**Product**
A lifting autonomous mobile robot. It drives itself under a storage rack, lifts it and carries it through a warehouse.

**Who needs it and why**
Warehouse operators whose staff walk to fixed shelves. They want racks brought to the picker without rails or building work.

**Load and racks (given)**
- Payload 1,000 kg; its centre up to 1.1 m above the floor and 130 mm off the robot's middle.
- Racks have 300 mm clear height below and 1,550 mm between legs, both ways.
- Lift the feet at least 25 mm, within 10 s.
- The robot turns under a lifted rack while the rack keeps its heading. It can also turn the rack a quarter turn in 4 s.
- Code labels lie on the floor and under each rack's middle; read both.

**Duty**
- 2 m/s empty, 1.3 m/s loaded.
- Dry indoor floors, ramps to 4 %, steps to 4 mm.
- 48 V battery, 8 hours per charge, moving loaded a third of the time. It docks by itself and recharges within an hour.

**Safety and service**
- ISO 3691-4; a stop button on every side.
- A raised load stays up when power fails.
- One person can push a dead, empty robot aside, even with a flat battery.
- One technician changes the battery in 15 minutes without a hoist.
- Mass at most 240 kg, for customers' service lifts.

**Business**
- 300 robots a year.
- Factory cost at most €14,000.
- We build industrial vehicles, with our own machining, sheet-metal, welding, paint and assembly shops. Regional suppliers offer castings, mouldings, gears, rubber, plastics and heat treatment; drives and electronics come from catalogues.

The designer's answer:

**What the rack and the floor ask**

Rack and robot together weigh about 1.2 t. I limit loaded stops to 0.5 m/s² and loaded speed to 1.3 m/s, so braking takes 1.3² / (2 × 0.5) = 1.7 m. The lift must raise the tonne plus about 56 kg of moving parts, or 10.4 kN. The code labels need a free view up and down the centre line.

**Decisions**

1. **Fit under and between the legs.** The lowered robot is 273 mm high. A 60 mm stroke takes up the 27 mm gap and lifts the rack 33 mm. The body is 1,200 × 760 mm with 40 mm corners. Over the bumper it turns in 2 × (√(560² + 340²) + 46) = 1,402 mm, which leaves 74 mm to the legs. A body of 1,300 × 850 mm would give more room inside, but turns in about 1,535 mm and leaves under 10 mm.

2. **Steer by two fixed drive wheels.** They stand at mid-length, so the robot spins about the rack's centre. Steered drive units could also move sideways, which the brief doesn't ask for. They add two motors and reducers, and the cost aim rules them out.

3. **Keep the drive wheels pressed down, loaded or empty.** Springs are the simple answer. To start 1.2 t up a 4 % ramp at 0.5 m/s² takes 1.25 kN at the tyres. With a friction of 0.6, the springs must press with 2.1 kN. That is about the whole weight of the empty robot, and leaves next to nothing on its casters. Instead, each drive wheel shares a lengthwise rocker with a rear caster, and two front casters stand on the frame. The rocker pins lie 240 mm behind the middle, so each of the six wheels carries about a sixth, 2 kN. The rockers are 12 mm S355 plate. Steel jaws end their swing at 2.6° and 2.4°, about 11 mm up and 10 mm down at the wheel.

4. **Size the wheel drives for the ramp.** With 1.5 % rolling resistance, a 4 % ramp needs 1,200 × 9.81 × 0.055 = 650 N, or 32 N m per wheel. A 1 kW servo with a 14:1 hub reducer gives 3.18 × 14 × 0.94 = 42 N m. Starting on the ramp at 0.5 m/s² takes 62 N m of the 100 N m peak. The 200 mm wheel reaches 2.2 m/s.

5. **Lift round an open centre.** One central screw would block both cameras. Four jacks with a motor each would need four servos kept in step. I use four Tr 26 × 5 screws, linked by one roller chain to one 400 W servo; this serves the cost aim.
   - The 32:1 reducer gives 7.8 mm/s, so a stroke takes 7.7 s.
   - Force: 1.27 N m × 32 × 2π / 0.005 m × 0.33 efficiency = 17 kN.
   - With the load 130 mm off towards a corner, one jack carries 2.6 + 2.9 = 5.5 kN standing. A stop down the ramp adds (500 + 390) N × 0.97 m / 0.76 m = 1.1 kN, so it sees 6.6 kN of its 9 kN.
   - The 3.9° lead angle lies under the 6° friction angle, so the load stays up even if the chain parts.
   - Four 20 mm posts in 90 mm bronze bushes keep side loads off the screws.

6. **Turn the rack separately from the body.** A slewing ring on the lifted carrier holds the load plate. A second 400 W servo drives it through 60:1 and a 33-tooth pinion on 162 teeth, at 61°/s. A rack 1.6 m square, evenly loaded and off centre, has about 444 kg m². At the rated 300 N m a quarter turn takes 2 × √(1.57 × 444 / 300) = 3.0 s: it speeds up for half the way, just short of full speed, and slows down for the other half. At the 500 N m peak the reducer gives 102 of its 120 N m.

7. **Put steel where it is welded and aluminium where it is bulky.** The frame is laser-cut S235, mostly 6 mm, because flat plates need no casting patterns. The carrier is 15 mm 6061 and weighs about 8 kg; in steel it would weigh 23 kg, a large bite out of the mass limit. The two jack beams are 30 mm 6061. At the bearing bore a beam sees about 6.2 kN × 48 mm / 4,950 mm³ = 60 MPa.

8. **See out without growing taller.** A slot from 157 to 195 mm above the floor gives front and rear safety scanners their view. The light band closes the flanks. A hoop round the turntable keeps a 3.5 mm gap to the top cover through the whole stroke.

9. **Carry a shift's energy at the rear.** A 48 V, 40 Ah pack holds 1,920 Wh, or 240 W over 8 hours. Rolling loaded at 1.3 m/s for a third of the time takes about 102 W at 75 % efficiency. Electronics, lights and open brakes take about 90 W, and lifting about 10 W. Charging at 50 A takes 48 minutes through two contacts in the rear door.

**How the pieces are made**

- Frame: base plate, webs and posts are laser-cut, the four beam seats are sawn, and all are welded. The seats are then faced, tapped and reamed in one set-up, so the jacks stand level.
- Jack beams, carrier and control recesses: milled. Bores that must agree are cut in one set-up.
- Covers: laser-cut 5052 sheet with rolled corners, welded and powder coated. They need no moulds.
- Centre cover: vacuum-formed ABS, since its cone would be costly in sheet metal.
- Pivot pins and guide posts: turned C45, induction hardened and ground. Their shoulders have grooves for the grinding wheel.
- Pinion: hobbed 42CrMo4 with hardened teeth.
- Bought: motors, reducers, wheels, casters, screws, bearings, chain, slewing ring, battery, drives, scanners, cameras and controls.

**Where the cables run**

The main harness runs outside the side webs, clear of the chain and the battery's path. It crosses the tyres on two sheet arches. Leads to the rockers and the carrier hang in loops from two combs. The load plate carries no wires, so it can turn endlessly without a slip ring.

**Order of assembly**

1. Weld, machine and coat the frame.
2. Build both jack beams on the bench, then pin and bolt them down. Fit the lift drive, level the nuts and thread the chain.
3. Lower each rocker slightly behind its place, push its nose between the jaws and pin it. Pass each wheel motor out through its web window.
4. Fit the front casters, arches, drives, front electronics and harness.
5. Fit the carrier with its turn drive and hoop, then the slewing ring.
6. Fit covers, light bands, power tray, centre cover and load plate. Slide in the battery and close its door.

For service, the battery slides out after four door screws, two of its own and the plugs behind the door. Fuses sit behind a rear hatch, and the chain tensioner lies under the centre cover.

**Check against the brief**

- Payload 1,000 kg: missed, by the front casters. With the load towards a front corner, that caster carries 9.81 × (332/710) × (1/2 + 92/560) + 0.3 = 3.35 kN. Even at 0.5 m/s², a stop down the 4 % ramp brings it to 3.35 + (0.5 + 0.39) × 1.1 / 0.71 / 2 = 4.0 kN for a moment, against a 3.9 kN rating. The front casters must be rated for 500 kg, or 4.9 kN, which may cost height. It has to be worked out whether such a caster fits into the present 97 mm. If not, the shelves, the bulkheads' arms and the side webs must rise, and the harness with them, since it crosses the webs only 3 mm above their front shoulder.
- Rack height and lift: met, 273 mm lowered and feet 33 mm up in 7.7 s.
- Turning between the legs: met, 1,402 mm.
- Rack keeping its heading: to be tested; the plate can turn back at 61°/s while the body turns.
- Quarter turn: met by calculation, 3.0 s.
- Reading both labels: free view provided; reading to be tested.
- Speeds: met by calculation, 2.2 m/s empty and 1.3 m/s loaded. An empty stop at 1.5 m/s² takes 2.2² / (2 × 1.5) = 1.6 m. A 2.2 m field would leave 0.27 s to react, so the empty field must grow to 2.5 m, which leaves 0.40 s.
- Ramp 4 %: torque suffices; grip to be tested, with starts and stops held to 0.5 m/s² and speed to 1.3 m/s, so that a stop takes 1.7 m. A 2 m field would leave 0.3 m, or 0.23 s, for scanner and drives to react, so the loaded field must be 2.5 m too, which leaves 0.8 m, or 0.62 s.
- Steps 4 mm: to be tested. I estimate 5 mm loaded, at 0.1 m/s or more; 10 mm is too much.
- 48 V: met. Eight hours: to be tested, since the budget leaves little spare. The same distance empty adds 102 × 0.2 / 1.2 = 17 W, which brings the sum to 102 + 17 + 100 = 219 W of the pack's 240 W. At 1.5 m/s loaded it would come to about 240 W and use up the pack. Starts, ramps and the pack's ageing are not in this sum and have to be added; if they take more than the 21 W left, the pack must grow.
- Recharge: 48 minutes at full current; the end of charge is to be tested.
- Self-docking: to be tested.
- Stop buttons: met, one on each side.
- Load held without power: met by the screws, with 3.9° of lead against 6° of friction, and backed by the lift motor's brake.
- Pushing a dead robot: to be tested. A switch opens the wheel brakes, and a 24 V socket feeds them when the battery is flat.
- Battery change in 15 minutes: to be tested; the pack weighs 20 kg.
- Mass: 190 kg estimated. The parts and cables add up to about 214 kg, so the limit holds either way; to be weighed.
- ISO 3691-4: to be assessed. The lowered plate leaves a 4 mm pinch gap over the cover, and the scanners cannot see the flanks. Lifting, turning and spinning therefore belong in marked areas closed to people. But pickers work beside the racks, so the controller must lock these movements unless the floor camera reads a label that is listed as closed to people. At the pickers' stations they stay locked: the robot turns the rack in a closed area first, then only drives straight in and out. This lock is ordinary software, and whether that is safe enough belongs to the assessment.
- Cost: not costed; bought parts, material and shop hours must be added up against the €14,000 before release. The single lift motor, fixed drive wheels and mould-free sheet covers serve it.
- 300 robots a year: not shown; the hours per robot have to be set against what our shops can give.

Grip is also still open. With a load 1.3 m high and 150 mm off centre, I estimate that a stop at 0.8 m/s² where the floor twists by 2 mm needs friction of 0.58, where about 0.6 is available. Such loads belong on flat floor until this is tested. All loaded runs keep to the ramp's 0.5 m/s² and 1.3 m/s, so the need falls to about 0.58 × 0.5 / 0.8 = 0.36 on the level. A stop down the 4 % ramp would still need about 0.58 × (0.5 + 0.39) / 0.8 = 0.65, more than there is, so such loads must also stay off ramps until this is tested. They go beyond the brief; for its own 1.1 m and 130 mm, the grip of each drive wheel on the ramp has yet to be calculated. If it needs more than 0.6, stops there must be gentler and the field longer.

The model that follows does not have the stronger front casters yet, nor the label lock, the 2.5 m fields and the lower loaded limits: its notes still say 2 m and 2.2 m, and 1.5 m/s and 0.8 m/s² loaded. It can't be released until they are in.

design.py (build123d, millimetres) builds the pieces and their assembly, and ends with product, the parts list, where each made piece names the folder of its shop programs. Its other words: bodies: what moves as one, the first standing still; joins: how the copies of a body hold; joints: a tree, each at 0 in the pose drawn; stops: copies that meet at the end of a range; couples: gears, screws, belts and cables; rolls: how it runs on the floor; cables: drawn only; order: each copy with the way it comes from, and how far; show: about six seconds of the product at work; along: threaded on before the wire is fixed; carries: the load of its use; yearly: how many are made in a year; spec: the ratings, loads, sizes and flows of such a product; drives: what moves each axis; tools: tool points with their payload. Part 1 of 5:

FILE: design.py
"""Lifting autonomous mobile robot for 1,000 kg: differential drive on rockers, four linked screw jacks, turning load plate."""

import functools
import math
from collections import namedtuple

from build123d import *


# Body; the front is at -y
WIDTH, LENGTH, CORNER = 760, 1200, 40
GROUND = 25  # ground clearance
SKIN = 2  # aluminium sheet of the covers
SEAM = 1.2  # between neighbouring covers
EDGE_BREAK = 0.3  # of the cut edges that a hand meets
SKIRT_Z, DECK_Z, RIM_Z, TOP_Z = 34, 157, 195, 255
DECK_T, DECK_EDGE = 3, 2
TOP_T, TOP_SCREW_HOLE = 3, 5  # the top sheet is thick enough to sink its screws under the turning plate
SKIRT_SCREW_Z = 80
END_SCREWS_X = (-329, -110, 110, 329)
SIDE_SCREWS_Y = (-512, -294, 294, 512)
WHEEL_SCREW_Y = 113
ARCH_Y, ARCH_Z = 96, 72  # half length and top of the wheel hatch's opening
ARCH_SCREW_Y, ARCH_SCREWS_Z = 88, (41, 65)
RUB_T = 3  # rubber strip round the base plate
BUMPER_T, BUMPER_H = 6, 6  # it switches after 1.5, and so 1.2 before a wall meets a screw head
BUMPER_LEAD_Y, BUMPER_NOTCH = 160, 5.5  # the strip's lead passes through the skirt behind it
BAND_X, BAND_FRONT, BAND_REAR = 364, -380, 584  # outside of the light band
BAND_FRONT_R, BAND_REAR_R, BAND_T = 70, 24, 3
BAND_Z, BAND_H, BAND_SCREW_Z = 152, 62, 205
BAY_X, BAY_Y, BAY_R = 296, 490, 12  # the band steps in round the rear scanner
BAND_PLAY, SOFFIT_PLAY, SOFFIT_END = 1, 4, -335
LED_Z, LED_LONG_Z, LED_LONG, LED_SHORT, LED_REAR_X = 176, 203, 400, 140, 110  # the long bars lie above the wheels
LAMP_X, LAMP_Y, LAMP_SIZE, LAMP_DEPTH = 358, -195, (12, 40), 12
COVER_POST_T, COVER_POST_W, COVER_FOOT_W, COVER_POST_LEG = 4, 24, 60, 34
COVER_POST_Y, COVER_POST_FRONT_X, COVER_POST_REAR_X = 250, 272, 322
COVER_POST_HOLE, COVER_FOOT_PITCH = 22, 44

# Controls and sensors in the covers
PANEL_Z, PANEL_X, PANEL_Y = 97, -215, 392  # middle of the front and of the side recess
PANEL_SIZE, RECESS_SIZE, RECESS_DEPTH, RECESS_FLOOR, RECESS_EDGE = (114, 48), (96, 38), 20, 3, 2
RECESS_BLOCK, RECESS_DROP = (126, 66), 5
RECESS_R, RECESS_LIP, RECESS_PLAY, RECESS_THREAD = 4.5, 1, 0.6, 11
PANEL_SCREWS = ((-55, -31), (55, -31))
STOP_AT, BUTTONS_AT, KEY_AT = -25, (13, 37), 24
STOP_D, STOP_H, STOP_PROUD = 33, 10, 11  # the head of the front stop button, and how far it stands out of the skirt; the other three are like it
STOP_STROKE = 4  # latched, the head still stands 7 clear, for fingers to twist it free
STOP_HOLE, BUTTON_HOLE = 22.3, 16.2  # IEC 60947-5-1 panel holes
HATCH_Z, HATCH_SIZE, HATCH_PITCH, HATCH_T = 114, (36, 27), (46, 31), 3
SCANNER_Y, SCANNER_HOLE = -540, 96
CONTACT_BLOCK_L, LUG_T = 35, 1.5
SCANNER_Z, SCANNER_BODY, SCANNER_SHIFT, SCANNER_PITCH = 110, (90, 74, 40), -9, (60, 40)
REAR_SCANNER_Y, REAR_SCANNER_Z, REAR_SCANNER_HOLE = 545, 242, 94  # it hangs head down, clear of the battery's way out
DOOR_X, DOOR_Z, DOOR_SCREW_X, DOOR_SCREWS_Z, DOOR_POST_X = 211, (42, 149), 203, (56, 135), 222  # battery door in the rear skirt
DOOR_PANEL_X = -128
DOOR_FLANGE, DOOR_FLANGE_X, DOOR_GAP = 25, 192, 2  # the door's upper and lower edges are bent in between its posts
DOOR_POST_EDGE, SILL_TOP = 195, 42.5  # the sill lies between the skirt's edge and the top of the battery's skids
FUSE_WINDOW, FUSE_HATCH_SIZE, FUSE_HATCH_PITCH, FUSE_HATCH_Z = (130, 32), (160, 44), 146, 223  # in the rear of the rim
DEPTH_Z, DEPTH_WINDOW, DEPTH_LENSES = 226, (77, 15), ((-33, 9), (-12, 12), (16, 9), (30, 7))
DEPTH_SCREW_X, DEPTH_SCREW_Y = 21, -555
DEPTH_BODY, DEPTH_PITCH, DEPTH_BRACKET_T = (90, 25, 25), 45, 3
CHARGE_Z, CHARGE_WINDOW, CHARGE_BLOCK, CHARGE_PITCH = 80, (72, 48), (104, 62, 9.5), (88, 44)
CONTACT_X, CONTACT_SIZE, CONTACT_PITCH = 18, (38, 26, 4), 18
SPACER, SPACER_HOLE = (4.3, 8, 10), 8.2  # longer than the block is thick, so that contact and lug are clamped metal to metal
DISPLAY_X, DISPLAY_Z, DISPLAY_WINDOW, DISPLAY_PITCH = 282, 127, (66, 20), (78, 30)
SERVICE_X, SPEAKER_PITCH = -270, 42

# Load plate and centre cover
PLATE_SIZE, PLATE_CUT, PLATE_R, PLATE_OPENING = (726, 900), 114, 30, 340
PLATE_Z, PLATE_T, FACING_T = 259, 12, 2
PLATE_PCD, PLATE_SCREWS, FACING_HOLE = 510, 28, 19
CENTRE_T, CENTRE_PCD, WINDOW_PCD, WINDOW_T = 3, 320, 86, 2
CENTRE_PROFILE = ((38, 253), (48, 253), (76, 269), (128, 269), (150, 263), (167, 263))  # radius and height of its top face
WINDOW_D, WINDOW_RING_T = 97, 3

# Welded frame
STEEL = 6  # plate of the frame
FLOOR = GROUND + STEEL
WEB_X, WEB_TOP, WEB_END = 200, 190, 570  # inner face, top and ends of the side webs
CROSS_WEB_Y, CROSS_WEB_SLOT, CROSS_WEB_SLOT_Z = 249, (240, 36), 72
WEB_DIP_Y, WEB_DIP_Z, WEB_STEP_Y, WEB_STEP_Z = (192, 224), 183, 480, 146  # the webs pass under the guard and under the rear deck
WEB_FRONT_Y, WEB_FRONT_Z = -530, 135  # the side webs' shoulder beside the front casters
MOTOR_WINDOW = (96, 110)  # a wheel motor passes through its side web, under a chord that is 35 deep
BULKHEAD_PITCH, BULKHEAD_PLAY, BULKHEAD_DIP, SHELF_W = 90, 0.2, (100, 75), 104
WHEEL_NOTCH_X, WHEEL_NOTCH_Y, CASTER_OPENING, FLOOR_VIEW = 252, 88, 144, 76
WHEEL_WAY_X, WHEEL_WAY, NOTCH_CORNER = 334, (60, 208), 2  # a wheel that is drawn off its flange drops out through here
VENTS_AT, VENT_SIZE, VENT_PITCH, VENTS = (262, -235), (8, 170), 16, 6
TIE_T, TIE_Z, TIE_REACH, TIE_SCREW_Z, TIE_SCREWS_Y = 2, 162, 46, 181, (-100, 100)
WEB_SLOT, WEB_SLOTS = (80, 30), ((-165, 150), (190, 152))  # lighten the side webs
TIE_EYE, TIE_EYES_Y, SHELF_EYES_Y = 7, (-245, -135, 135, 250), (-90, -30, 30, 90)  # holes for the ties of the harness
LED_LEAD_Y, GROMMET_HOLE = 452, 8  # the lead of a rear LED bar passes through the side web
COMB_T, COMB_L, COMB_Z, COMB_TOP, COMB_SCREW_Y = 6, 140, 203, 211, 58
COMB_EYES = {"wheel speed": (34, 5), "wheel motor": (14, 11), "wheel encoder": (-14, 5), "home": (-26, 4), "turn encoder": (-37, 5), "turn motor": (-49, 7), "camera": (-62, 4)}  # y and cable
POST_W, POST_TOP, POST_FOOT, POST_FOOT_TOP = 22, 92, 56, 58
JIG_HOLE, JIG_PITCH = 10, (690, 1070)  # for the pins of the welding jig

# Wheels and rockers
WHEEL_D, WHEEL_W, WHEEL_RIM, WHEEL_X = 200, 50, 170, 322
AXLE_Z = WHEEL_D / 2
WHEEL_RATIO, WHEEL_WEB = 14, 10
WHEEL_PCD, WHEEL_FLANGE, WHEEL_PILOT, WHEEL_PILOT_L = 50, 63, 31.5, 6  # flange ISO 9409-1-50-7-M6; the wheel's spigot enters its recess
HUB_D, HUB_FLANGE, HUB_FLANGE_T, HUB_PCD, HUB_NOSE, HUB_OUT, HUB_BACK = 90, 120, 8, 106, 32, 38, 44  # wheel reducer
ROCKER_X, ROCKER_T, ROCKER_RING = 276, 12, 132
PIVOT_Y = 240  # each of the six wheels takes a sixth of the weight
WHEEL_ARCH_X, WHEEL_ARCH_W, WHEEL_ARCH_Y, WHEEL_ARCH_TOP, WHEEL_ARCH_FOOT = 324, 56, 130, 227, 22  # 14 over the tyre at the rocker's stop
WHEEL_ARCH_PITCH, WHEEL_ARCH_EYE, WHEEL_ARCH_EYES = (286, 30), 4.5, (70, 46)  # its screws; holes for four ties round the cables on its roof
BOSS_D, BOSS_L, BUSH_D, BUSH_L, BUSH_WALL = 45, 60, 28, 15, 1.5
PIN_D, PIN_PLAY, PIN_HEAD, PIN_HEAD_T, KEEPER = 25, 0.05, 50, 5, 19
RELIEF_W, RELIEF_DEPTH, RELIEF_R = 2, 0.8, 0.75  # the groove at a shoulder of a hardened piece
BUSH_TIGHT, END_PLAY = 0.05, 1  # a bush in its seat, and a rocker between its welded lugs
LUG_GAP, LUG_W = BOSS_L + 2 * BUSH_WALL + END_PLAY, 68
LUG_OUT = LUG_GAP / 2 + STEEL
CASTER_X, CASTER_Y, CASTER_H, CASTER_D, CASTER_W, CASTER_TRAIL = 280, 470, 97, 75, 60, 25
CASTER_PLATE, CASTER_PLATE_T, CASTER_PITCH, PAD_T = 84, 6, 64, 10
PAD_TOP = CASTER_H + PAD_T
BUFFER_D, BUFFER_H = 20, 25
NOSE_BUFFER_Y, ARM_BUFFER_Y = -100, 365
NOSE_Z, ARM_Z = 69, 61  # undersides of the rockers over the buffers
NOSE_Y, NOSE_TOP, NOSE_LAND, NOSE_R = -122, 91, 14, 1  # the tip of a rocker's nose, which swings between the jaws of a stop plate
JAWS_Z, JAW_H, JAW_PLAY = (53.9, 107.4), 24, 4  # the faces of the jaws, the height of the upper one, and the room beside the nose
STOP_COPE, NOSE_LIFT = (26, 18), 16  # the stop plate's corner clears the web's weld and passes a lead; a rocker is held this high while its nose goes in

# Servo motors: flange, length with brake and encoder, pilot, bolt circle, screw, shaft and its length
Motor = namedtuple("Motor", "flange length pilot pcd screw shaft reach")
WHEEL_MOTOR = Motor(80, 160, 70, 90, 6, 19, 35)  # 1 kW
SMALL_MOTOR = Motor(60, 135, 50, 70, 5, 14, 30)  # 400 W
MOTOR_FLANGE_T, BRAKE_L, ENCODER_L, PLUG_H, PLUG_W = 8, 34, 26, 12, 20
# Right-angle reducers: frame, length, neck for the motor, pilot, bolt circle, screw, shaft, its length and the thread in its end
Reducer = namedtuple("Reducer", "size length neck pilot pcd screw shaft reach thread")
LIFT_GEAR = Reducer(60, 100, 52, 40, 52, 5, 16, 36, 6)
TURN_GEAR = Reducer(80, 103, 58, 70, 85, 6, 25, 34, 8)
ANGLE_AXIS, ANGLE_COLLAR, ANGLE_THREAD = 70, 5, 14
CLAMP_WALL, CLAMP_Z, CLAMP_L, SUN_D = 11, 6, 12, 12  # clamp hub and first pinion of the reducers
SHAFT_D, KEY_W, KEY_L, KEY_SINK = 16, 5, 25, 3  # DIN 6885 key 5 x 5
KEYWAY_W, KEYWAY_TO = 5.04, 10.3  # DIN 6885 hub keyway 5 D10
PINION_KEY, PINION_KEY_SINK, PINION_KEYWAY_W, PINION_KEYWAY_TO = (8, 28, 7), 4, 8.04, 15.8  # DIN 6885 key B 8 x 7

# Lift
STROKE, OVERRUN = 60, 1  # the hard stops lie OVERRUN beyond each end of the stroke
JACK_X, JACK_Y, GUIDE_X = 135, 190, 66
SEAT_SIZE, SEAT_THREAD, BEAM_SCREW_X, BEAM_SCREW_PITCH = (25, 80, 40), 18, 183, 60
SEAT_STOCK, SEAT_LIP, SEAT_CUTTER, SEAT_RUN = 2, 3, 40, 66  # the face mill runs along the side web and leaves a lip beside it
DOWEL_D, DOWEL_L, DOWEL_PLAY = 8, 24, 0.02  # half in the seat, half in the beam
DIAMOND_LAND, DIAMOND_WAIST, DIAMOND_TIGHT = 2.5, 6.4, 0.02  # a beam's second pin bears on two lands only, and so forgives 0.06 in the pitch of the holes
BEAM_SIZE = (386, 90, 30)
BEAM_Z = FLOOR + SEAT_SIZE[2]
BEAM_TOP = BEAM_Z + BEAM_SIZE[2]
SCREW_D, LEAD, SCREW_L, JOURNAL_D, JOURNAL_L, DRIVE_END_L = 26, 5, 126, 20, 35, 30  # ISO 2904 thread Tr 26 x 5
JACK_BEARING_D, JACK_BEARING_W, JACK_BEARING_LIP = 47, 20.6, 40  # bearing 3204
CAP_D, CAP_T, CAP_PCD, BEAM_THREAD = 72, 3, 58, 14
NUT_Z, NUT_D, NUT_L, NUT_FLANGE, NUT_FLANGE_T, NUT_PCD, NUT_PLAY = 122, 38, 41, 62, 10, 50, 0.5  # bronze flange nut
STRUT_D, STRUT_BORE, STRUT_PILOT, STRUT_PILOT_L, STRUT_THREAD = 64, 28, 36, 5, 14
GUIDE_D, GUIDE_COLLAR, GUIDE_PILOT, GUIDE_PILOT_L, GUIDE_PLAY = 20, 30, 16, 14, 0.06
GUIDE_TOP_THREAD, GUIDE_END_THREAD = 20, 13
SLEEVE_D, SLEEVE_L, SLEEVE_FLANGE, SLEEVE_FLANGE_T, SLEEVE_PCD, SLEEVE_PILOT_L = 32, 86, 54, 8, 43, 4  # solid bronze guide bush
WASHER_D, WASHER_T, GUIDE_WASHER = 28, 3, (8.4, 23, 4)
LIFT_RATIO, LIFT_DRIVE_Y = 32, 82
LIFT_BRACKET_T, LIFT_BRACKET_W, LIFT_BRACKET_X, LIFT_FOOT_X, LIFT_FOOT_PITCH = 4, 88, 80, 114, (204, 74)
CHAIN_PITCH, ROLLER_D, CHAIN_LINKS, CHAIN_INSIDE, CHAIN_OUTSIDE, CHAIN_H = 9.525, 6.35, 188, 5.72, 11, 8.2  # ISO 606 chain 06B-1
SPROCKET_TEETH, SPROCKET_T, SPROCKET_L, SPROCKET_HUB, SET_SCREW_Z = 19, 5.3, 28, 36, 14
SPROCKET_R = CHAIN_PITCH / 2 / math.sin(math.pi / SPROCKET_TEETH)
CHAIN_Z = BEAM_Z - ANGLE_COLLAR - SPROCKET_L + SPROCKET_T / 2
IDLER_BORE, IDLER_D, IDLER_W, IDLER_FOOT, IDLER_PIN_L = 20, 42, 12, 26, 17.2  # on a bearing 6004
IDLER_PIVOT, IDLER_ARM_L, IDLER_ARM_W, IDLER_ARM_T, IDLER_SPACER = (100, -88), 100, 28, 6, (8.4, 16, 18)
IDLER_SWING, IDLER_CLAMP_R, IDLER_CLAMP_ANGLE, IDLER_SQUARE = (172, 194), 44, 125, 9.7  # the arm's directions at both ends of its slot; a hole for a 3/8 inch drive
CHAIN_GUIDE, CHAIN_GUIDE_X, CHAIN_GUIDE_HOLE = (30, 300, 3), 160, (-9, 125)  # the ends of the chain's pins, 13.5 long, slide on it
LIFT_SWITCH_Z, SWITCH_GAP, SWITCH_L = (115, 164), 2.5, 50  # each goes off once a nut's flange has risen past it: the lower one 7 above the bottom of the stroke, the upper one 4 below its top
SAFE_SWITCH_Z, SAFE_SWITCH_GAP, SAFE_SWITCH_D, SAFE_SWITCH_L = 122, 2, 18, 65  # it looks over the screws of a bearing cap and sees another nut's flange and strut in the lowest 12 of the stroke

# Carrier and turntable
CARRIER_Z, CARRIER_T, CARRIER_D, CARRIER_OPENING = 215, 15, 580, 220
CARRIER_TOP = CARRIER_Z + CARRIER_T
RING_PCD, RING_SCREWS, RING_H, RING_RACE, RING_SINK = 558, 20, 24, 532, 9
RING_BORE, RING_SPIGOT, RING_SPIGOT_H = 532.2, 531.9, 2  # the spigot centres the outer ring within 0.15, which changes the backlash of 0.3 by 0.11
RING_Z = CARRIER_TOP - RING_SPIGOT_H
GUARD_D, GUARD_Z, GUARD_GAP, GUARD_LUG = 581, (189, 256), 3.5, (32, 30, 3)  # inside diameter, edges, gap to the top sheet
EYE_PCD, EYE_THREAD, IDLER_ACCESS = 270, 12, 20  # three threads for DIN 580 eye bolts, under the centre cover
MODULE, RING_TEETH, PINION_TEETH, BACKLASH = 3, 162, 33, 0.15
PINION_W, PINION_HUB, PINION_HUB_L, PINION_RECESS, PINION_SINK = 24, 42, 13, 36, 7.5
PINION_WASHER = (9, 34, 3)
PINION_ANGLE, TURN_RATIO = 216, 60
PINION_R = MODULE * (RING_TEETH - PINION_TEETH) / 2
COVER_STANDOFF = CENTRE_PROFILE[-1][1] - CENTRE_T - CARRIER_TOP
HOME_Y, HOME_HOLE = 195, 30
CAMERA_SIZE, CAMERA_PITCH, STRAP_PITCH, STRAP_T = (46, 46, 24), 30, 244, 3
BRIDGE_Z, BRIDGE_X, BRIDGE_FOOT_X, BRIDGE_W, BRIDGE_SCREW_X = 120, 51, 65, 50, 60  # it goes in between the wheel motors

# Supply and electronics
BATTERY_SIZE, BATTERY_Y, BATTERY_SCREW_X, BATTERY_SCREW_Z, BATTERY_EAR = (354, 280, 104), 393, 186, 95, (16, 30)
SKID_SIZE, SKID_X, SKID_Y, SKID_PITCH, BATTERY_WINDOW = (20, 324, 10), 166, 424, 290, (290, 290)
DRIVE_SIZE, DRIVE_Z, DRIVES_Y = (100, 76, 36), 82, (-190, -318)
TRAY_T, TRAY_SIZE, TRAY_Y, TRAY_PITCH = 2, (390, 160), -340, (370, 140)
TRAY_RAIL, TRAY_RAIL_AT, POWER_SCREW_X, POWER_SCREW_PITCH = (28, 166), (211, 395), 216, 140
POWER_TRAY_T, POWER_TRAY_X, POWER_TRAY_FRONT, POWER_TRAY_PLAY = 3, 225, 312, 4
POWER_TRAY_Z = WEB_TOP + STEEL + POWER_TRAY_T
EAR, EAR_T = 11, 2  # fixing flanges of the bought cases
COMPUTER_SIZE, COMPUTER_AT = (130, 110, 50), (95, -345)
SAFETY_SIZE, SAFETY_AT, RAIL_L = (67.5, 100, 80), (-24, -335), 76
BOARD_R, BOARD_ROW, BOARD_PLUG_PITCH = 3, 35, 11.5  # corners, and two rows of eight plugs
BOARD_SIZE, BOARD_AT, BOARD_PITCH, BOARD_LIFT = (110, 90, 1.6), (-120, -335), (100, 80), 10
CONTACTOR_SIZE, CONTACTORS_AT = (46, 46, 44), ((58, 400), (152, 400))
PRECHARGE_SIZE, PRECHARGE_AT = (50, 40, 30), (-20, 400)
PLUG_ROWS = (14, 34)  # heights of the plugs over the power tray
FUSE_SIZE, FUSE_AT, FUSES = (150, 50, 42), (201, 563), 7
CONVERTER_SIZE, CONVERTERS_AT = (110, 64, 32), ((-127, 368), (-127, 438))

# Threads and screws
PITCH = {3: 0.5, 4: 0.7, 5: 0.8, 6: 1, 8: 1.25, 12: 1.75}
CLEAR = {3: 3.4, 4: 4.5, 5: 5.5, 6: 6.6, 8: 9, 12: 12.5, 18: 18.5}
CLINCH = {3: (4.2, 6.3, 1.5), 4: (5.4, 7.9, 2)}  # hole, body and its height
HEADS = {  # diameter, height and key
    "ISO4762": {3: (5.5, 3, 2.5), 4: (7, 4, 3), 5: (8.5, 5, 4), 6: (10, 6, 5), 8: (13, 8, 6)},
    "ISO7380": {3: (5.7, 1.65, 2), 4: (7.6, 2.2, 2.5), 5: (9.5, 2.75, 3), 6: (10.5, 3.3, 4), 8: (14, 4.4, 5)},
    "ISO10642": {4: (8.96, 2.48, 2.5), 5: (11.2, 3.1, 3), 8: (17.92, 4.96, 5)},
    "ISO4026": {5: (5, 0, 2.5)},
}

UP, DOWN, FRONT, REAR, LEFT, RIGHT = (0, 0, 1), (0, 0, -1), (0, -1, 0), (0, 1, 0), (1, 0, 0), (-1, 0, 0)
SIDES = (-1, 1)  # the robot's right side, then its left
ABOVE, BELOW = (Align.CENTER, Align.CENTER, Align.MIN), (Align.CENTER, Align.CENTER, Align.MAX)
FLIP = Rot(180, 0, 0)


def at(point, z=UP, x=None):
    """A place whose z axis, and x axis if given, point as said."""
    return Plane(point, x_dir=x or ((0, 1, 0) if abs(z[0]) > 0.9 else (1, 0, 0)), z_dir=z).location


def facing(point, z):
    """A place on an upright wall: z looks out of it and y is up."""
    return at(point, z, (-z[1], z[0], 0))


def circle_of(pcd, count, start=0, z=0):
    return [Rot(0, 0, start + 360 * k / count) * Pos(pcd / 2, 0, z) for k in range(count)]


def corners(pitch, z=0):
    return [Pos(i * pitch[0] / 2, j * pitch[1] / 2, z) for i in SIDES for j in SIDES]


def pair(pitch, z=0):
    return [Pos(i * pitch / 2, 0, z) for i in SIDES]


def on(frames, places):
    """Each of the places in each of the frames."""
    return [frame * place for frame in frames for place in places]


def raised(places, height):
    return on(places, [Pos(0, 0, height)])


def level(places, z):
    return [Pos(p.position.X, p.position.Y, z) for p in places]


def turned_over(places):
    return on(places, [FLIP])


def drill(places, d, depth):
    """Holes in the piece at hand, each down the z axis of its place."""
    with Locations(*places):
        Cylinder(d / 2, depth, align=BELOW, mode=Mode.SUBTRACT)


def tap(places, d, depth):
    """Blind threads, drilled three pitches deeper."""
    drill(places, d, depth)
    drill(places, round(d - PITCH[d], 1), depth + 3 * PITCH[d])


def countersink(places, d):
    head = HEADS["ISO10642"][d][0]
    with Locations(*places):
        Cone(CLEAR[d] / 2, head / 2, (head - CLEAR[d]) / 2, align=BELOW, mode=Mode.SUBTRACT)


def outline(*points):
    """A sketch through the corners (x, y) or (x, y, radius)."""
    with BuildSketch() as sketch:
        Polygon(*[p[:2] for p in points], align=None)
        for x, y, radius in (p for p in points if len(p) > 2):
            fillet(sketch.vertices().sort_by_distance((x, y, 0))[0], radius)
    return sketch.sketch


def symmetric(*points):
    """The corners of one half, followed by their mirror images."""
    return [*points, *[(-p[0], *p[1:]) for p in reversed(points)]]


def relief(radius, z, way=-1):
    """The corners of the groove under a shoulder at z, or over it (way 1), from the bottom up; the grinding wheel runs out in it."""
    return [(radius, z + way * RELIEF_W), (radius - RELIEF_DEPTH, z + way * RELIEF_W, RELIEF_R), (radius - RELIEF_DEPTH, z, RELIEF_R)][::-way]


def turned(*points):
    """The half section (radius, z) of a round piece."""
    return Plane.XZ * outline(*points)


# Bent sheet: its section lies in plane, to the left of path, with square bends of these inside radii
Fold = namedtuple("Fold", "plane path thickness radii")


def sheet_section(fold):
    path = [Vector(p) for p in fold.path]
    lefts = [(b - a).normalized().rotate(Axis.Z, 90) for a, b in zip(path, path[1:])]
    near, far = [tuple(path[0])[:2]], [tuple(path[0] + lefts[0] * fold.thickness)[:2]]
    for corner, a, b, radius in zip(path[1:], lefts, lefts[1:], fold.radii):
        outside = a.cross(b).Z > 0
        near.append((*tuple(corner)[:2], radius + fold.thickness * outside))
        far.append((*tuple(corner + (a + b) * fold.thickness)[:2], radius + fold.thickness * (not outside)))
    near.append(tuple(path[-1])[:2])
    far.append(tuple(path[-1] + lefts[-1] * fold.thickness)[:2])
    return fold.plane * outline(*near, *reversed(far))


def hat(top, half, foot, thickness):
    """A hat section on z = 0, drawn along its underside."""
    inner = half - thickness
    return Fold(Plane.XZ, [(-foot, 0), (-inner, 0), (-inner, top - thickness), (inner, top - thickness), (inner, 0), (foot, 0)], thickness, [thickness] * 4)


def wrap(end, z, start, thickness, proud=0):
    """Sheet round the front (end -1) or the rear (1) of the body, from start on one side to start on the other."""
    x, y, radius = end * (WIDTH / 2 + proud), end * (LENGTH / 2 + proud), CORNER + proud - thickness
    return Fold(Plane.XY.offset(z), [(x, end * start), (x, y), (-x, y), (-x, end * start)], thickness, [radius] * 2)


# Places on the covers: z looks outward from the outer face
FRONT_PANEL = facing((PANEL_X, -LENGTH / 2, PANEL_Z), FRONT)
SIDE_PANEL = facing((-WIDTH / 2, PANEL_Y, PANEL_Z), (-1, 0, 0))
LEFT_PANEL = facing((WIDTH / 2, PANEL_Y, PANEL_Z), LEFT)
DOOR_PANEL = facing((DOOR_PANEL_X, LENGTH / 2, PANEL_Z), REAR)
DOOR = facing((0, LENGTH / 2, sum(DOOR_Z) / 2), REAR)
DOOR_SIZE = (2 * DOOR_X, DOOR_Z[1] - DOOR_Z[0])
DOOR_SCREWS = [facing((side * DOOR_SCREW_X, LENGTH / 2, z), REAR) for side in SIDES for z in DOOR_SCREWS_Z]
FUSE_HATCH = facing((FUSE_AT[0], LENGTH / 2, FUSE_HATCH_Z), REAR)
HATCH = facing((0, -LENGTH / 2, HATCH_Z), FRONT)
DEPTH_CAMERA = facing((0, -LENGTH / 2, DEPTH_Z), FRONT)
CHARGER = facing((0, LENGTH / 2, CHARGE_Z), REAR)
DISPLAY = facing((DISPLAY_X, LENGTH / 2, DISPLAY_Z), REAR)
SERVICE = facing((SERVICE_X, LENGTH / 2, PANEL_Z), REAR)
SPEAKER = facing((WIDTH / 2, -PANEL_Y, PANEL_Z), LEFT)
POST_SCREWS = [facing((x, end * LENGTH / 2, SKIRT_SCREW_Z), (0, end, 0)) for end in SIDES for x in END_SCREWS_X if end < 0 or abs(x) > DOOR_X]
POST_SCREWS += [facing((side * WIDTH / 2, y, SKIRT_SCREW_Z), (side, 0, 0)) for side in SIDES for y in SIDE_SCREWS_Y]
SKIRT_SCREWS = POST_SCREWS + [facing((side * WIDTH / 2, end * WHEEL_SCREW_Y, SKIRT_SCREW_Z), (side, 0, 0)) for side in SIDES for end in SIDES]
SKIRT_SCREWS += [facing((side * DOOR_POST_X, LENGTH / 2, SKIRT_SCREW_Z), REAR) for side in SIDES]
PANEL_HOLES = [Pos(*p) for p in PANEL_SCREWS]
LAMPS = [Pos(side * LAMP_X, LAMP_Y, TOP_Z) for side in SIDES]
DEPTH_SCREWS = [Pos(side * DEPTH_SCREW_X, DEPTH_SCREW_Y, TOP_Z) for side in SIDES]
COVER_POSTS = [at((side * (BAND_X - BAND_T), end * COVER_POST_Y, FLOOR), UP, (side, 0, 0)) for side in SIDES for end in SIDES]
COVER_POSTS += [at((side * COVER_POST_FRONT_X, BAND_FRONT + BAND_T, FLOOR), UP, FRONT) for side in SIDES]
COVER_POSTS += [at((side * COVER_POST_REAR_X, BAND_REAR - BAND_T, FLOOR), UP, REAR) for side in SIDES]
COVER_FOOT_HOLES = [Pos(-COVER_POST_HOLE, side * COVER_FOOT_PITCH / 2, COVER_POST_T) for side in SIDES]
TOP_SCREWS = on(COVER_POSTS[:6], [Pos(-COVER_POST_HOLE, 0, TOP_Z - FLOOR)])
BAND_SCREWS = on(COVER_POSTS, [at((BAND_T, 0, BAND_SCREW_Z - FLOOR), (1, 0, 0))])
PLATE_HOLES = circle_of(PLATE_PCD, PLATE_SCREWS, 180 / PLATE_SCREWS)

FRONT_SKIRT, REAR_SKIRT = [wrap(end, SKIRT_Z, SEAM / 2, SKIN) for end in SIDES]
RIM_PATH = symmetric((-0.1, LENGTH / 2), (-WIDTH / 2, LENGTH / 2), (-WIDTH / 2, -LENGTH / 2))  # welded shut at the rear
RIM = Fold(Plane.XY.offset(RIM_Z), RIM_PATH, SKIN, [CORNER - SKIN] * 4)
RUB_STRIP = wrap(-1, GROUND, ARCH_Y, RUB_T, RUB_T - SKIN)
BAND_PATH = [(SEAM / 2, BAND_FRONT), (BAND_X, BAND_FRONT), (BAND_X, BAND_REAR), (BAY_X, BAND_REAR), (BAY_X, BAY_Y), (SEAM / 2, BAY_Y)]
LEFT_BAND = Fold(Plane.XY.offset(BAND_Z), BAND_PATH, BAND_T, [BAND_FRONT_R - BAND_T, BAND_REAR_R - BAND_T, BAY_R - BAND_T, BAY_R])
RIGHT_BAND = Fold(LEFT_BAND.plane, [(-x, y) for x, y in reversed(BAND_PATH)], BAND_T, LEFT_BAND.radii[::-1])
COVER_POST = Fold(Plane.XZ, [(-COVER_POST_LEG, 0), (0, 0), (0, TOP_Z - TOP_T - FLOOR), (-COVER_POST_LEG, TOP_Z - TOP_T - FLOOR)], COVER_POST_T, [COVER_POST_T] * 2)
DOOR_PATH = symmetric((DOOR_SIZE[1] / 2 - DOOR_GAP, -DOOR_FLANGE), (DOOR_SIZE[1] / 2 - DOOR_GAP, 0))
DOOR_CHANNEL = Fold(Plane(DOOR.position, x_dir=UP, z_dir=RIGHT), DOOR_PATH, SKIN, [SKIN] * 2)
DEPTH_BACK = -LENGTH / 2 + SKIN + DEPTH_BODY[2]
DEPTH_BRACKET = Fold(Plane.YZ, [(DEPTH_SCREW_Y + 9, TOP_Z - TOP_T), (DEPTH_BACK, TOP_Z - TOP_T), (DEPTH_BACK, DEPTH_Z - 9)], DEPTH_BRACKET_T, [DEPTH_BRACKET_T])


def window(place, size, radius):
    """Cuts an opening through the cover at hand."""
    with BuildSketch() as opening:
        RectangleRounded(*size, radius)
    extrude(place * opening.sketch, amount=2 * SKIN, both=True, mode=Mode.SUBTRACT)


def cut_lower_edge(end):
    """The wheel arches, and the notch for the bumper's lead."""
    extrude(Plane.YZ * outline(*symmetric((ARCH_Y, 0), (ARCH_Y, ARCH_Z, 3))), amount=WIDTH, both=True, mode=Mode.SUBTRACT)
    with Locations((-end * WIDTH / 2, end * BUMPER_LEAD_Y, SKIRT_Z)):
        Box(2 * SKIN, BUMPER_NOTCH, BUMPER_NOTCH, align=ABOVE, mode=Mode.SUBTRACT)


def open_edges(skirt):
    """The cut edges of a skirt's three walls and two corners, inside and outside, but for the welded upper edge and the screw holes."""
    edges = [edge for face in skirt.faces().sort_by(SortBy.AREA)[-10:] for edge in face.edges()]
    return [edge for edge in edges if edges.count(edge) == 1 and edge.center().Z < DECK_Z - DECK_T - EDGE_BREAK and not (edge.is_closed and round(2 * edge.radius, 1) in CLEAR.values())]


def make_front_skirt():
    with BuildPart() as skirt:
        extrude(sheet_section(FRONT_SKIRT), amount=DECK_Z - DECK_T - SKIRT_Z)
        cut_lower_edge(-1)
        window(FRONT_PANEL, PANEL_SIZE, 2)
        window(HATCH, HATCH_SIZE, 1.5)
        drill([p for p in SKIRT_SCREWS if p.position.Y < 0], CLEAR[6], SKIN)
        drill(on([FRONT_PANEL], PANEL_HOLES), CLEAR[5], SKIN)
        drill(on([HATCH], corners(HATCH_PITCH)) + on([SPEAKER], corners((SPEAKER_PITCH, SPEAKER_PITCH))), CLEAR[3], SKIN)
        drill(on([SPEAKER], [Pos(), *circle_of(20, 6), *circle_of(38, 12)]), 6.5, SKIN)  # grille
        chamfer(open_edges(skirt), EDGE_BREAK)
    return skirt.part


def make_rear_skirt():
    with BuildPart() as skirt:
        extrude(sheet_section(REAR_SKIRT), amount=DECK_Z - DECK_T - SKIRT_Z)
        cut_lower_edge(1)
        window(SIDE_PANEL, PANEL_SIZE, 2)
        window(LEFT_PANEL, PANEL_SIZE, 2)
        window(DOOR, DOOR_SIZE, 4)
        window(DISPLAY, DISPLAY_WINDOW, 1.5)
        drill([p for p in SKIRT_SCREWS if p.position.Y > 0], CLEAR[6], SKIN)
        drill(on([SIDE_PANEL, LEFT_PANEL], PANEL_HOLES), CLEAR[5], SKIN)
        drill(on([DISPLAY], corners(DISPLAY_PITCH)), CLEAR[3], SKIN)
        drill([SERVICE], STOP_HOLE, SKIN)
        chamfer(open_edges(skirt), EDGE_BREAK)
    return skirt.part


def make_battery_door():
    """A channel that lies flush in the rear skirt with its ends on the door posts, and carries the charge contacts and the rear stop button"""
    with BuildPart() as door:
        extrude(sheet_section(DOOR_CHANNEL), amount=DOOR_FLANGE_X, both=True)
        with BuildSketch(Plane(DOOR)):  # its ends are narrower than the flat between the bends
            RectangleRounded(DOOR_SIZE[0] - 2 * SEAM, DOOR_SIZE[1] - 2 * DOOR_GAP - 5 * SKIN, 3)
        extrude(amount=-SKIN)
        window(DOOR_PANEL, PANEL_SIZE, 2)
        window(CHARGER, CHARGE_WINDOW, 5)
        drill(DOOR_SCREWS + on([DOOR_PANEL], PANEL_HOLES) + on([CHARGER], corners(CHARGE_PITCH)), CLEAR[5], SKIN)
    return door.part


def make_fuse_hatch():
    with BuildPart() as hatch:
        with BuildSketch():
            RectangleRounded(*FUSE_HATCH_SIZE, 4)
        extrude(amount=SKIN)
        drill(pair(FUSE_HATCH_PITCH, SKIN), CLEAR[3], SKIN)
    return hatch.part


def deck(end, band_y, band_r, *bay):
    """Half of the shelf between skirt and light band."""
    x, y, seam = BAND_X + BAND_PLAY, band_y + end * BAND_PLAY, end * SEAM / 2
    with BuildPart() as shelf:
        edge = outline(*symmetric((WIDTH / 2, seam), (WIDTH / 2, end * LENGTH / 2, CORNER)))
        extrude(Plane.XY.offset(DECK_Z - DECK_T) * edge, amount=DECK_T)
        fillet([e for e in shelf.edges().group_by(Axis.Z)[-1] if abs(e.center().Y) > SEAM], DECK_EDGE)
        extrude(outline(*symmetric((x, -seam), (x, y, band_r + BAND_PLAY), *bay)), amount=TOP_Z, mode=Mode.SUBTRACT)
    return shelf.part


def make_front_deck():
    with BuildPart() as shelf:
        add(deck(-1, BAND_FRONT, BAND_FRONT_R))
        drill([Pos(0, SCANNER_Y, DECK_Z)], SCANNER_HOLE, DECK_T)
    return shelf.part


def make_rear_deck():
    x = BAY_X - BAND_PLAY
    return deck(1, BAND_REAR, BAND_REAR_R, (x, BAND_REAR + BAND_PLAY, BAY_R + BAND_PLAY), (x, BAY_Y + BAND_PLAY, BAY_R - BAND_PLAY))


def make_top_sheet():
    with BuildPart() as top:
        with BuildSketch(Plane.XY.offset(TOP_Z - TOP_T)):
            RectangleRounded(WIDTH, LENGTH, CORNER)
        extrude(amount=TOP_T)
        fillet(top.edges().group_by(Axis.Z)[-1], DECK_EDGE)
        drill([Pos(0, 0, TOP_Z)], GUARD_D + 2 * (SKIN + GUARD_GAP), TOP_T)  # the turntable rises through here
        with BuildSketch(*LAMPS):
            SlotOverall(LAMP_SIZE[1] + 0.4, LAMP_SIZE[0] + 0.4, rotation=90)
        extrude(amount=-TOP_T, mode=Mode.SUBTRACT)
        drill(TOP_SCREWS, TOP_SCREW_HOLE, TOP_T)
        countersink(TOP_SCREWS, 4)
        drill(DEPTH_SCREWS, CLEAR[3], TOP_T)
    return top.part


def make_rim():
    with BuildPart() as rim:
        extrude(sheet_section(RIM), amount=TOP_Z - TOP_T - RIM_Z)
        with BuildSketch(Plane(DEPTH_CAMERA)):
            SlotOverall(*DEPTH_WINDOW)
        extrude(amount=-SKIN, mode=Mode.SUBTRACT)
        window(FUSE_HATCH, FUSE_WINDOW, 3)
        chamfer([edge for face in rim.faces().filter_by(Axis.Y) for wire in face.inner_wires() for edge in wire.edges()], EDGE_BREAK)
        drill(on([FUSE_HATCH], pair(FUSE_HATCH_PITCH)), CLINCH[3][0], SKIN)
    return rim.part


def make_soffit():
    """Closes the upper cover from below where it overhangs the scanner."""
    with BuildPart() as soffit:
        edge = outline(*symmetric((WIDTH / 2 - SKIN, SOFFIT_END), (WIDTH / 2 - SKIN, SKIN - LENGTH / 2, CORNER - SKIN)))
        extrude(Plane.XY.offset(RIM_Z) * edge, amount=SKIN)
        band = outline(*symmetric((BAND_X + SOFFIT_PLAY, 0), (BAND_X + SOFFIT_PLAY, BAND_FRONT - SOFFIT_PLAY, BAND_FRONT_R + SOFFIT_PLAY)))
        extrude(band, amount=TOP_Z, mode=Mode.SUBTRACT)
    return soffit.part


def make_left_light_band():
    with BuildPart() as band:
        extrude(sheet_section(LEFT_BAND), amount=BAND_H)
        drill([p for p in BAND_SCREWS if p.position.X > 0], CLEAR[5], BAND_T)  # wide, for the acrylic to grow
        with Locations((0, BAY_Y, POWER_TRAY_Z - POWER_TRAY_T - BAND_PLAY)):  # the power tray and its cables pass over it
            Box(2 * (BAY_X - 2 * BAY_R), 4 * BAND_T, BAND_H, align=ABOVE, mode=Mode.SUBTRACT)
    return band.part


def make_right_light_band():
    with BuildPart() as band:
        add(make_left_light_band())
        mirror(about=Plane.YZ, mode=Mode.REPLACE)
    return band.part


def make_cover_post():
    height = TOP_Z - TOP_T - FLOOR
    with BuildPart() as post:
        extrude(sheet_section(COVER_POST), amount=COVER_FOOT_W / 2, both=True)
        taper = outline(*symmetric((COVER_FOOT_W / 2, 0), (COVER_FOOT_W / 2, 30), (COVER_POST_W / 2, 90), (COVER_POST_W / 2, height)))
        extrude(Plane.YZ * taper, amount=COVER_POST_LEG, both=True, mode=Mode.INTERSECT)
        drill(COVER_FOOT_HOLES, CLEAR[6], COVER_POST_T)
        drill([Pos(-COVER_POST_HOLE, 0, height), at((0, 0, BAND_SCREW_Z - FLOOR), (1, 0, 0))], 4, COVER_POST_T)
    return post.part


def make_wheel_hatch():
    with BuildPart() as hatch:
        edge = outline(*symmetric((ARCH_Y - SEAM, SKIRT_Z), (ARCH_Y - SEAM, ARCH_Z - SEAM, 3)))
        extrude(Plane.YZ * edge, amount=SKIN / 2, both=True)
        drill([at((SKIN / 2, ARCH_SCREW_Y, z), (1, 0, 0)) for z in ARCH_SCREWS_Z], CLEAR[5], SKIN)
    return hatch.part


def make_square_hatch():
    """Blanks the window under the scanner from behind."""
    with BuildPart() as hatch:
        with BuildSketch():
            RectangleRounded(HATCH_PITCH[0] + 12, HATCH_PITCH[1] + 12, 3)
        extrude(amount=-HATCH_T)
        drill(corners(HATCH_PITCH), 3, HATCH_T)
    return hatch.part


def make_rub_strip():
    with BuildPart() as strip:
        extrude(sheet_section(RUB_STRIP), amount=SKIRT_Z - GROUND)
    return strip.part


def recess(holes):
    """The block behind a skirt that sinks the controls; z = 0 lies on the skirt's inner face."""
    with BuildPart() as block:
        with Locations((0, -RECESS_DROP)):
            Box(*RECESS_BLOCK, RECESS_DEPTH + RECESS_FLOOR, align=BELOW)
        with BuildSketch():
            RectangleRounded(PANEL_SIZE[0] - RECESS_PLAY, PANEL_SIZE[1] - RECESS_PLAY, 2)
        extrude(amount=RECESS_LIP)
        with BuildSketch(Plane.XY.offset(-RECESS_DEPTH)):
            RectangleRounded(*RECESS_SIZE, RECESS_R)
        extrude(amount=RECESS_DEPTH + RECESS_LIP, mode=Mode.SUBTRACT)
        fillet(block.faces().sort_by(Axis.Z)[-1].inner_wires()[0].edges(), RECESS_EDGE)
        for x, d in holes:
            drill([Pos(x, 0, -RECESS_DEPTH)], d, RECESS_FLOOR)
        tap(PANEL_HOLES, 5, RECESS_THREAD)
    return block.part


FRONT_RECESS_HOLES = [(STOP_AT, STOP_HOLE), *[(x, BUTTON_HOLE) for x in BUTTONS_AT]]
SIDE_RECESS_HOLES = [(STOP_AT, STOP_HOLE), (KEY_AT, STOP_HOLE)]


def make_front_recess():
    return recess(FRONT_RECESS_HOLES)


def make_side_recess():
    return recess(SIDE_RECESS_HOLES)


def make_depth_bracket():
    with BuildPart() as bracket:
        extrude(sheet_section(DEPTH_BRACKET), amount=DEPTH_PITCH / 2 + 8, both=True)
        drill(raised(DEPTH_SCREWS, -TOP_T), 3, DEPTH_BRACKET.thickness)
        drill([at((side * DEPTH_PITCH / 2, DEPTH_BACK, DEPTH_Z), FRONT) for side in SIDES], CLEAR[3], DEPTH_BRACKET.thickness)
    return bracket.part


CONTACTS = [Pos(side * CONTACT_X, 0) * Rot(0, 0, 90) for side in SIDES]


def make_charge_block():
    with BuildPart() as block:
        with BuildSketch():
            RectangleRounded(*CHARGE_BLOCK[:2], 4)
        extrude(amount=-CHARGE_BLOCK[2])
        drill(corners(CHARGE_PITCH), 5, CHARGE_BLOCK[2])
        drill(on(CONTACTS, pair(CONTACT_PITCH)), SPACER_HOLE, CHARGE_BLOCK[2])
    return block.part

def make_charge_contact():
    with BuildPart() as contact:
        with BuildSketch():
            RectangleRounded(*CONTACT_SIZE[:2], 3)
        extrude(amount=CONTACT_SIZE[2])
        drill(pair(CONTACT_PITCH, CONTACT_SIZE[2]), CLEAR[4], CONTACT_SIZE[2])
        countersink(pair(CONTACT_PITCH, CONTACT_SIZE[2]), 4)
    return contact.part


def plate_outline():
    x, y = PLATE_SIZE[0] / 2, PLATE_SIZE[1] / 2
    half = [(x - PLATE_CUT, -y), (x, PLATE_CUT - y), (x, y - PLATE_CUT), (x - PLATE_CUT, y)]
    return outline(*symmetric(*[(*p, PLATE_R) for p in half]))


def make_load_plate():
    with BuildPart() as plate:
        extrude(plate_outline(), amount=PLATE_T)
        drill([Pos(0, 0, PLATE_T)], PLATE_OPENING, PLATE_T)
        drill(raised(PLATE_HOLES, PLATE_T), CLEAR[8], PLATE_T)
        countersink(raised(PLATE_HOLES, PLATE_T), 8)
        drill([Pos(0, HOME_Y, PLATE_T)], HOME_HOLE, PLATE_T)  # the home switch finds it
    return plate.part


def make_plate_facing():
    with BuildPart() as facing_sheet:
        extrude(plate_outline(), amount=FACING_T)
        drill([Pos(0, 0, FACING_T)], PLATE_OPENING, FACING_T)
        drill(raised(PLATE_HOLES, FACING_T), FACING_HOLE, FACING_T)
    return facing_sheet.part


CENTRE_HOLES = circle_of(CENTRE_PCD, 6, z=CENTRE_PROFILE[-1][1])
WINDOW_HOLES = circle_of(WINDOW_PCD, 6)
WINDOW_Z = CENTRE_PROFILE[0][1] - CENTRE_T


def centre_faces():
    """Corners of the centre cover's top face and of its underside, with their radii."""
    top = [Vector(p) for p in CENTRE_PROFILE]
    normals = [(b - a).normalized().rotate(Axis.Z, 90) for a, b in zip(top, top[1:])]
    upper, lower = [CENTRE_PROFILE[0]], [(top[0].X, top[0].Y - CENTRE_T)]
    for corner, a, b in zip(top[1:], normals, normals[1:]):
        hollow, under = a.cross(b).Z > 0, corner - (a + b) * (CENTRE_T / (1 + a.dot(b)))
        upper.append((corner.X, corner.Y, CENTRE_T * (2 - hollow)))
        lower.append((under.X, under.Y, CENTRE_T * (1 + hollow)))
    return [*upper, CENTRE_PROFILE[-1]], [*lower, (top[-1].X, top[-1].Y - CENTRE_T)]


def make_centre_cover():
    upper, lower = centre_faces()
    with BuildPart() as cover:
        revolve(turned(*upper, *reversed(lower)), Axis.Z)
        drill(CENTRE_HOLES, CLEAR[4], CENTRE_T)
        drill(raised(WINDOW_HOLES, CENTRE_PROFILE[0][1]), CLEAR[3], CENTRE_T)
    return cover.part


def make_camera_window():
    with BuildPart() as pane:
        Cylinder(WINDOW_D / 2, WINDOW_T, align=BELOW)
        drill(WINDOW_HOLES, CLEAR[3], WINDOW_T)
    return pane.part


def make_window_ring():
    with BuildPart() as ring:
        Cylinder(WINDOW_D / 2, WINDOW_RING_T, align=BELOW)
        drill([Pos()], 2 * CENTRE_PROFILE[0][0], WINDOW_RING_T)
        drill(WINDOW_HOLES, 3, WINDOW_RING_T)
    return ring.part


# Bought units in the covers
def make_bumper_switch():
    with BuildPart() as strip:
        extrude(sheet_section(wrap(-1, SKIRT_Z, ARCH_Y, BUMPER_T, BUMPER_T)), amount=BUMPER_H)
    return strip.part


STOP_TOP = SKIN + RECESS_DEPTH + STOP_PROUD  # from the floor of the recess
STOP_COLLAR = STOP_TOP - STOP_H - STOP_STROKE


def make_stop_body():
    with BuildPart() as body:
        revolve(turned((0, -13), (11, -13), (11, 0), (14.5, 0), (14.5, STOP_COLLAR, 1), (9.1, STOP_COLLAR), (9.1, 2), (0, 2)), Axis.Z)
    return body.part


def make_stop_head():
    r, under = STOP_D / 2, STOP_TOP - STOP_H
    with BuildPart() as head:
        revolve(turned((0, 7), (9, 7), (9, under), (r, under, 1), (r, STOP_TOP, 2), (0, STOP_TOP)), Axis.Z)
    return head.part


def make_panel_nut():
    with BuildPart() as nut:
        Cylinder(14.5, 5, align=BELOW)
        drill([Pos()], 22, 5)
        drill(circle_of(29, 8), 3, 5)
    return nut.part


def make_contact_block():
    """Clips on the end of a 22 mm barrel."""
    with BuildPart() as block:
        with Locations((0, 0, -9)):
            Box(29, 29, 10, align=BELOW)
        drill([Pos(0, 0, -9)], 22, 4)
        with Locations(*pair(10, -19)):
            Box(9.6, 38, CONTACT_BLOCK_L - 19, align=BELOW)
        drill(turned_over(corners((10, 28), -CONTACT_BLOCK_L)), 5.5, 2)  # terminal screws
    return block.part


def make_key_switch():
    with BuildPart() as body:
        revolve(turned((0, -13), (11, -13), (11, 0), (15, 0), (15, 9, 2), (9.6, 9), (9.6, 2), (0, 2)), Axis.Z)
    return body.part


def make_key():
    with BuildPart() as key:
        with Locations((0, 0, 2)):
            Cylinder(9.5, 10, align=ABOVE)
        with BuildSketch(Plane.YZ):
            with Locations((0, 26)):
                Rectangle(9, 30)
            with Locations((0, 50)):
                Circle(13)
                Circle(9, mode=Mode.SUBTRACT)
        extrude(amount=1.2, both=True)
    return key.part


def make_release_knob():
    with BuildPart() as knob:
        with Locations((0, 0, 2)):
            Cylinder(9.5, 10, align=ABOVE)
            Box(6, 17, 19, align=ABOVE)
    return knob.part


def make_button_body():
    with BuildPart() as body:
        revolve(turned((0, -26), (7, -26), (7, -12), (8, -12), (8, 0), (9.5, 0), (9.5, 7, 1), (6.1, 7), (6.1, 1), (0, 1)), Axis.Z)
        with Locations(*pair(8, -26)):
            Box(0.8, 2.8, 6, align=BELOW)
    return body.part


def make_button_cap():
    with BuildPart() as cap:
        revolve(turned((0, 3.5), (6, 3.5), (6, 9.5), (8, 9.5), (8, 19, 2), (4, 19), (3, 17.5), (0, 17.5)), Axis.Z)
    return cap.part


def panel_socket():
    with BuildPart() as socket:
        revolve(turned((0, -24), (11, -24), (11, 0), (14, 0), (14, 2.5, 1), (0, 2.5)), Axis.Z)
    return socket.part


def make_service_socket():
    with BuildPart() as socket:
        add(panel_socket())
        with Locations((0, 0, 2.5)):
            Box(12, 9, 14, align=BELOW, mode=Mode.SUBTRACT)  # RJ45
    return socket.part


def make_rescue_socket():
    with BuildPart() as socket:
        add(panel_socket())
        drill([Pos(-4, 0, 2.5)], 3, 14)  # unlike pins key the plug
        drill([Pos(4, 0, 2.5)], 4, 14)
    return socket.part


SCANNER_PLUGS = [at((side * (SCANNER_BODY[0] / 2 + 10), 12, 18), (side, 0, 0)) for side in SIDES]
SCANNER_HOLES = turned_over(on([Pos(0, SCANNER_SHIFT)], corners(SCANNER_PITCH)))


def make_scanner_body():
    with BuildPart() as body:
        with BuildSketch():
            with Locations((0, SCANNER_SHIFT)):
                RectangleRounded(*SCANNER_BODY[:2], 8)
        extrude(amount=SCANNER_BODY[2])
        drill(SCANNER_HOLES, 5, 9)
        with Locations(*SCANNER_PLUGS):
            Cylinder(7, 10, align=BELOW)  # M12 plugs
    return body.part


def make_scanner_head():
    with BuildPart() as head:
        revolve(turned((0, 0), (45, 0), (45, 10, 2), (36, 21, 6), (35, 42, 2), (0, 42)), Axis.Z)
    return head.part


def make_depth_camera():
    """z = 0 lies on the rim's inner face."""
    with BuildPart() as camera:
        with BuildSketch():
            SlotOverall(*DEPTH_BODY[:2])
        extrude(amount=-DEPTH_BODY[2])
        for x, d in DEPTH_LENSES:
            drill([Pos(x, 0)], d, 3)
        drill(turned_over(pair(DEPTH_PITCH, -DEPTH_BODY[2])), 3, 6)
    return camera.part


def make_depth_lenses():
    with BuildPart() as lenses:
        for x, d in DEPTH_LENSES:
            with Locations((x, 0, -0.2)):
                Cylinder(d / 2, 2.8, align=BELOW)
    return lenses.part


def make_marker_lamp():
    """Its lens lies flush with the top sheet, and its flange is bonded under it."""
    with BuildPart() as lamp:
        with BuildSketch():
            SlotOverall(*LAMP_SIZE[::-1], rotation=90)
        extrude(amount=-LAMP_DEPTH)
        with BuildSketch(Plane.XY.offset(-TOP_T)):
            SlotOverall(LAMP_SIZE[1] + 12, LAMP_SIZE[0] + 12, rotation=90)
        extrude(amount=-2)
    return lamp.part


def make_led_bar(length):
    with BuildPart() as bar:
        Box(length, 14, 7, align=ABOVE)
    return bar.part


def make_display():
    with BuildPart() as case:
        Box(DISPLAY_PITCH[0] + 10, DISPLAY_PITCH[1] + 10, 16, align=BELOW)
        Box(*DISPLAY_WINDOW, 3, align=BELOW, mode=Mode.SUBTRACT)
        drill(corners(DISPLAY_PITCH), 3, 8)
    return case.part


def make_display_screen():
    with BuildPart() as screen:
        Box(*DISPLAY_WINDOW, 3, align=BELOW)
    return screen.part


LUG_END = at((36, 0, -3.8), LEFT)


def make_cable_lug():
    with BuildPart() as lug:
        with BuildSketch():
            with Locations((4, 0)):
                SlotOverall(CONTACT_PITCH + 19, 11)
        extrude(amount=-LUG_T)
        with Locations(LUG_END):
            Cylinder(3.7, 18, align=BELOW)
        drill(pair(CONTACT_PITCH), CLEAR[4], LUG_T)
    return lug.part


def make_speaker():
    with BuildPart() as speaker:
        with BuildSketch():
            RectangleRounded(52, 52, 5)
        extrude(amount=-2)
        revolve(turned((0, -2), (24, -2), (15, -18), (20, -18), (20, -32), (0, -32)), Axis.Z)
        Cone(8, 22, 10, align=BELOW, mode=Mode.SUBTRACT)
        drill(corners((SPEAKER_PITCH, SPEAKER_PITCH)), CLEAR[3], 2)
    return speaker.part
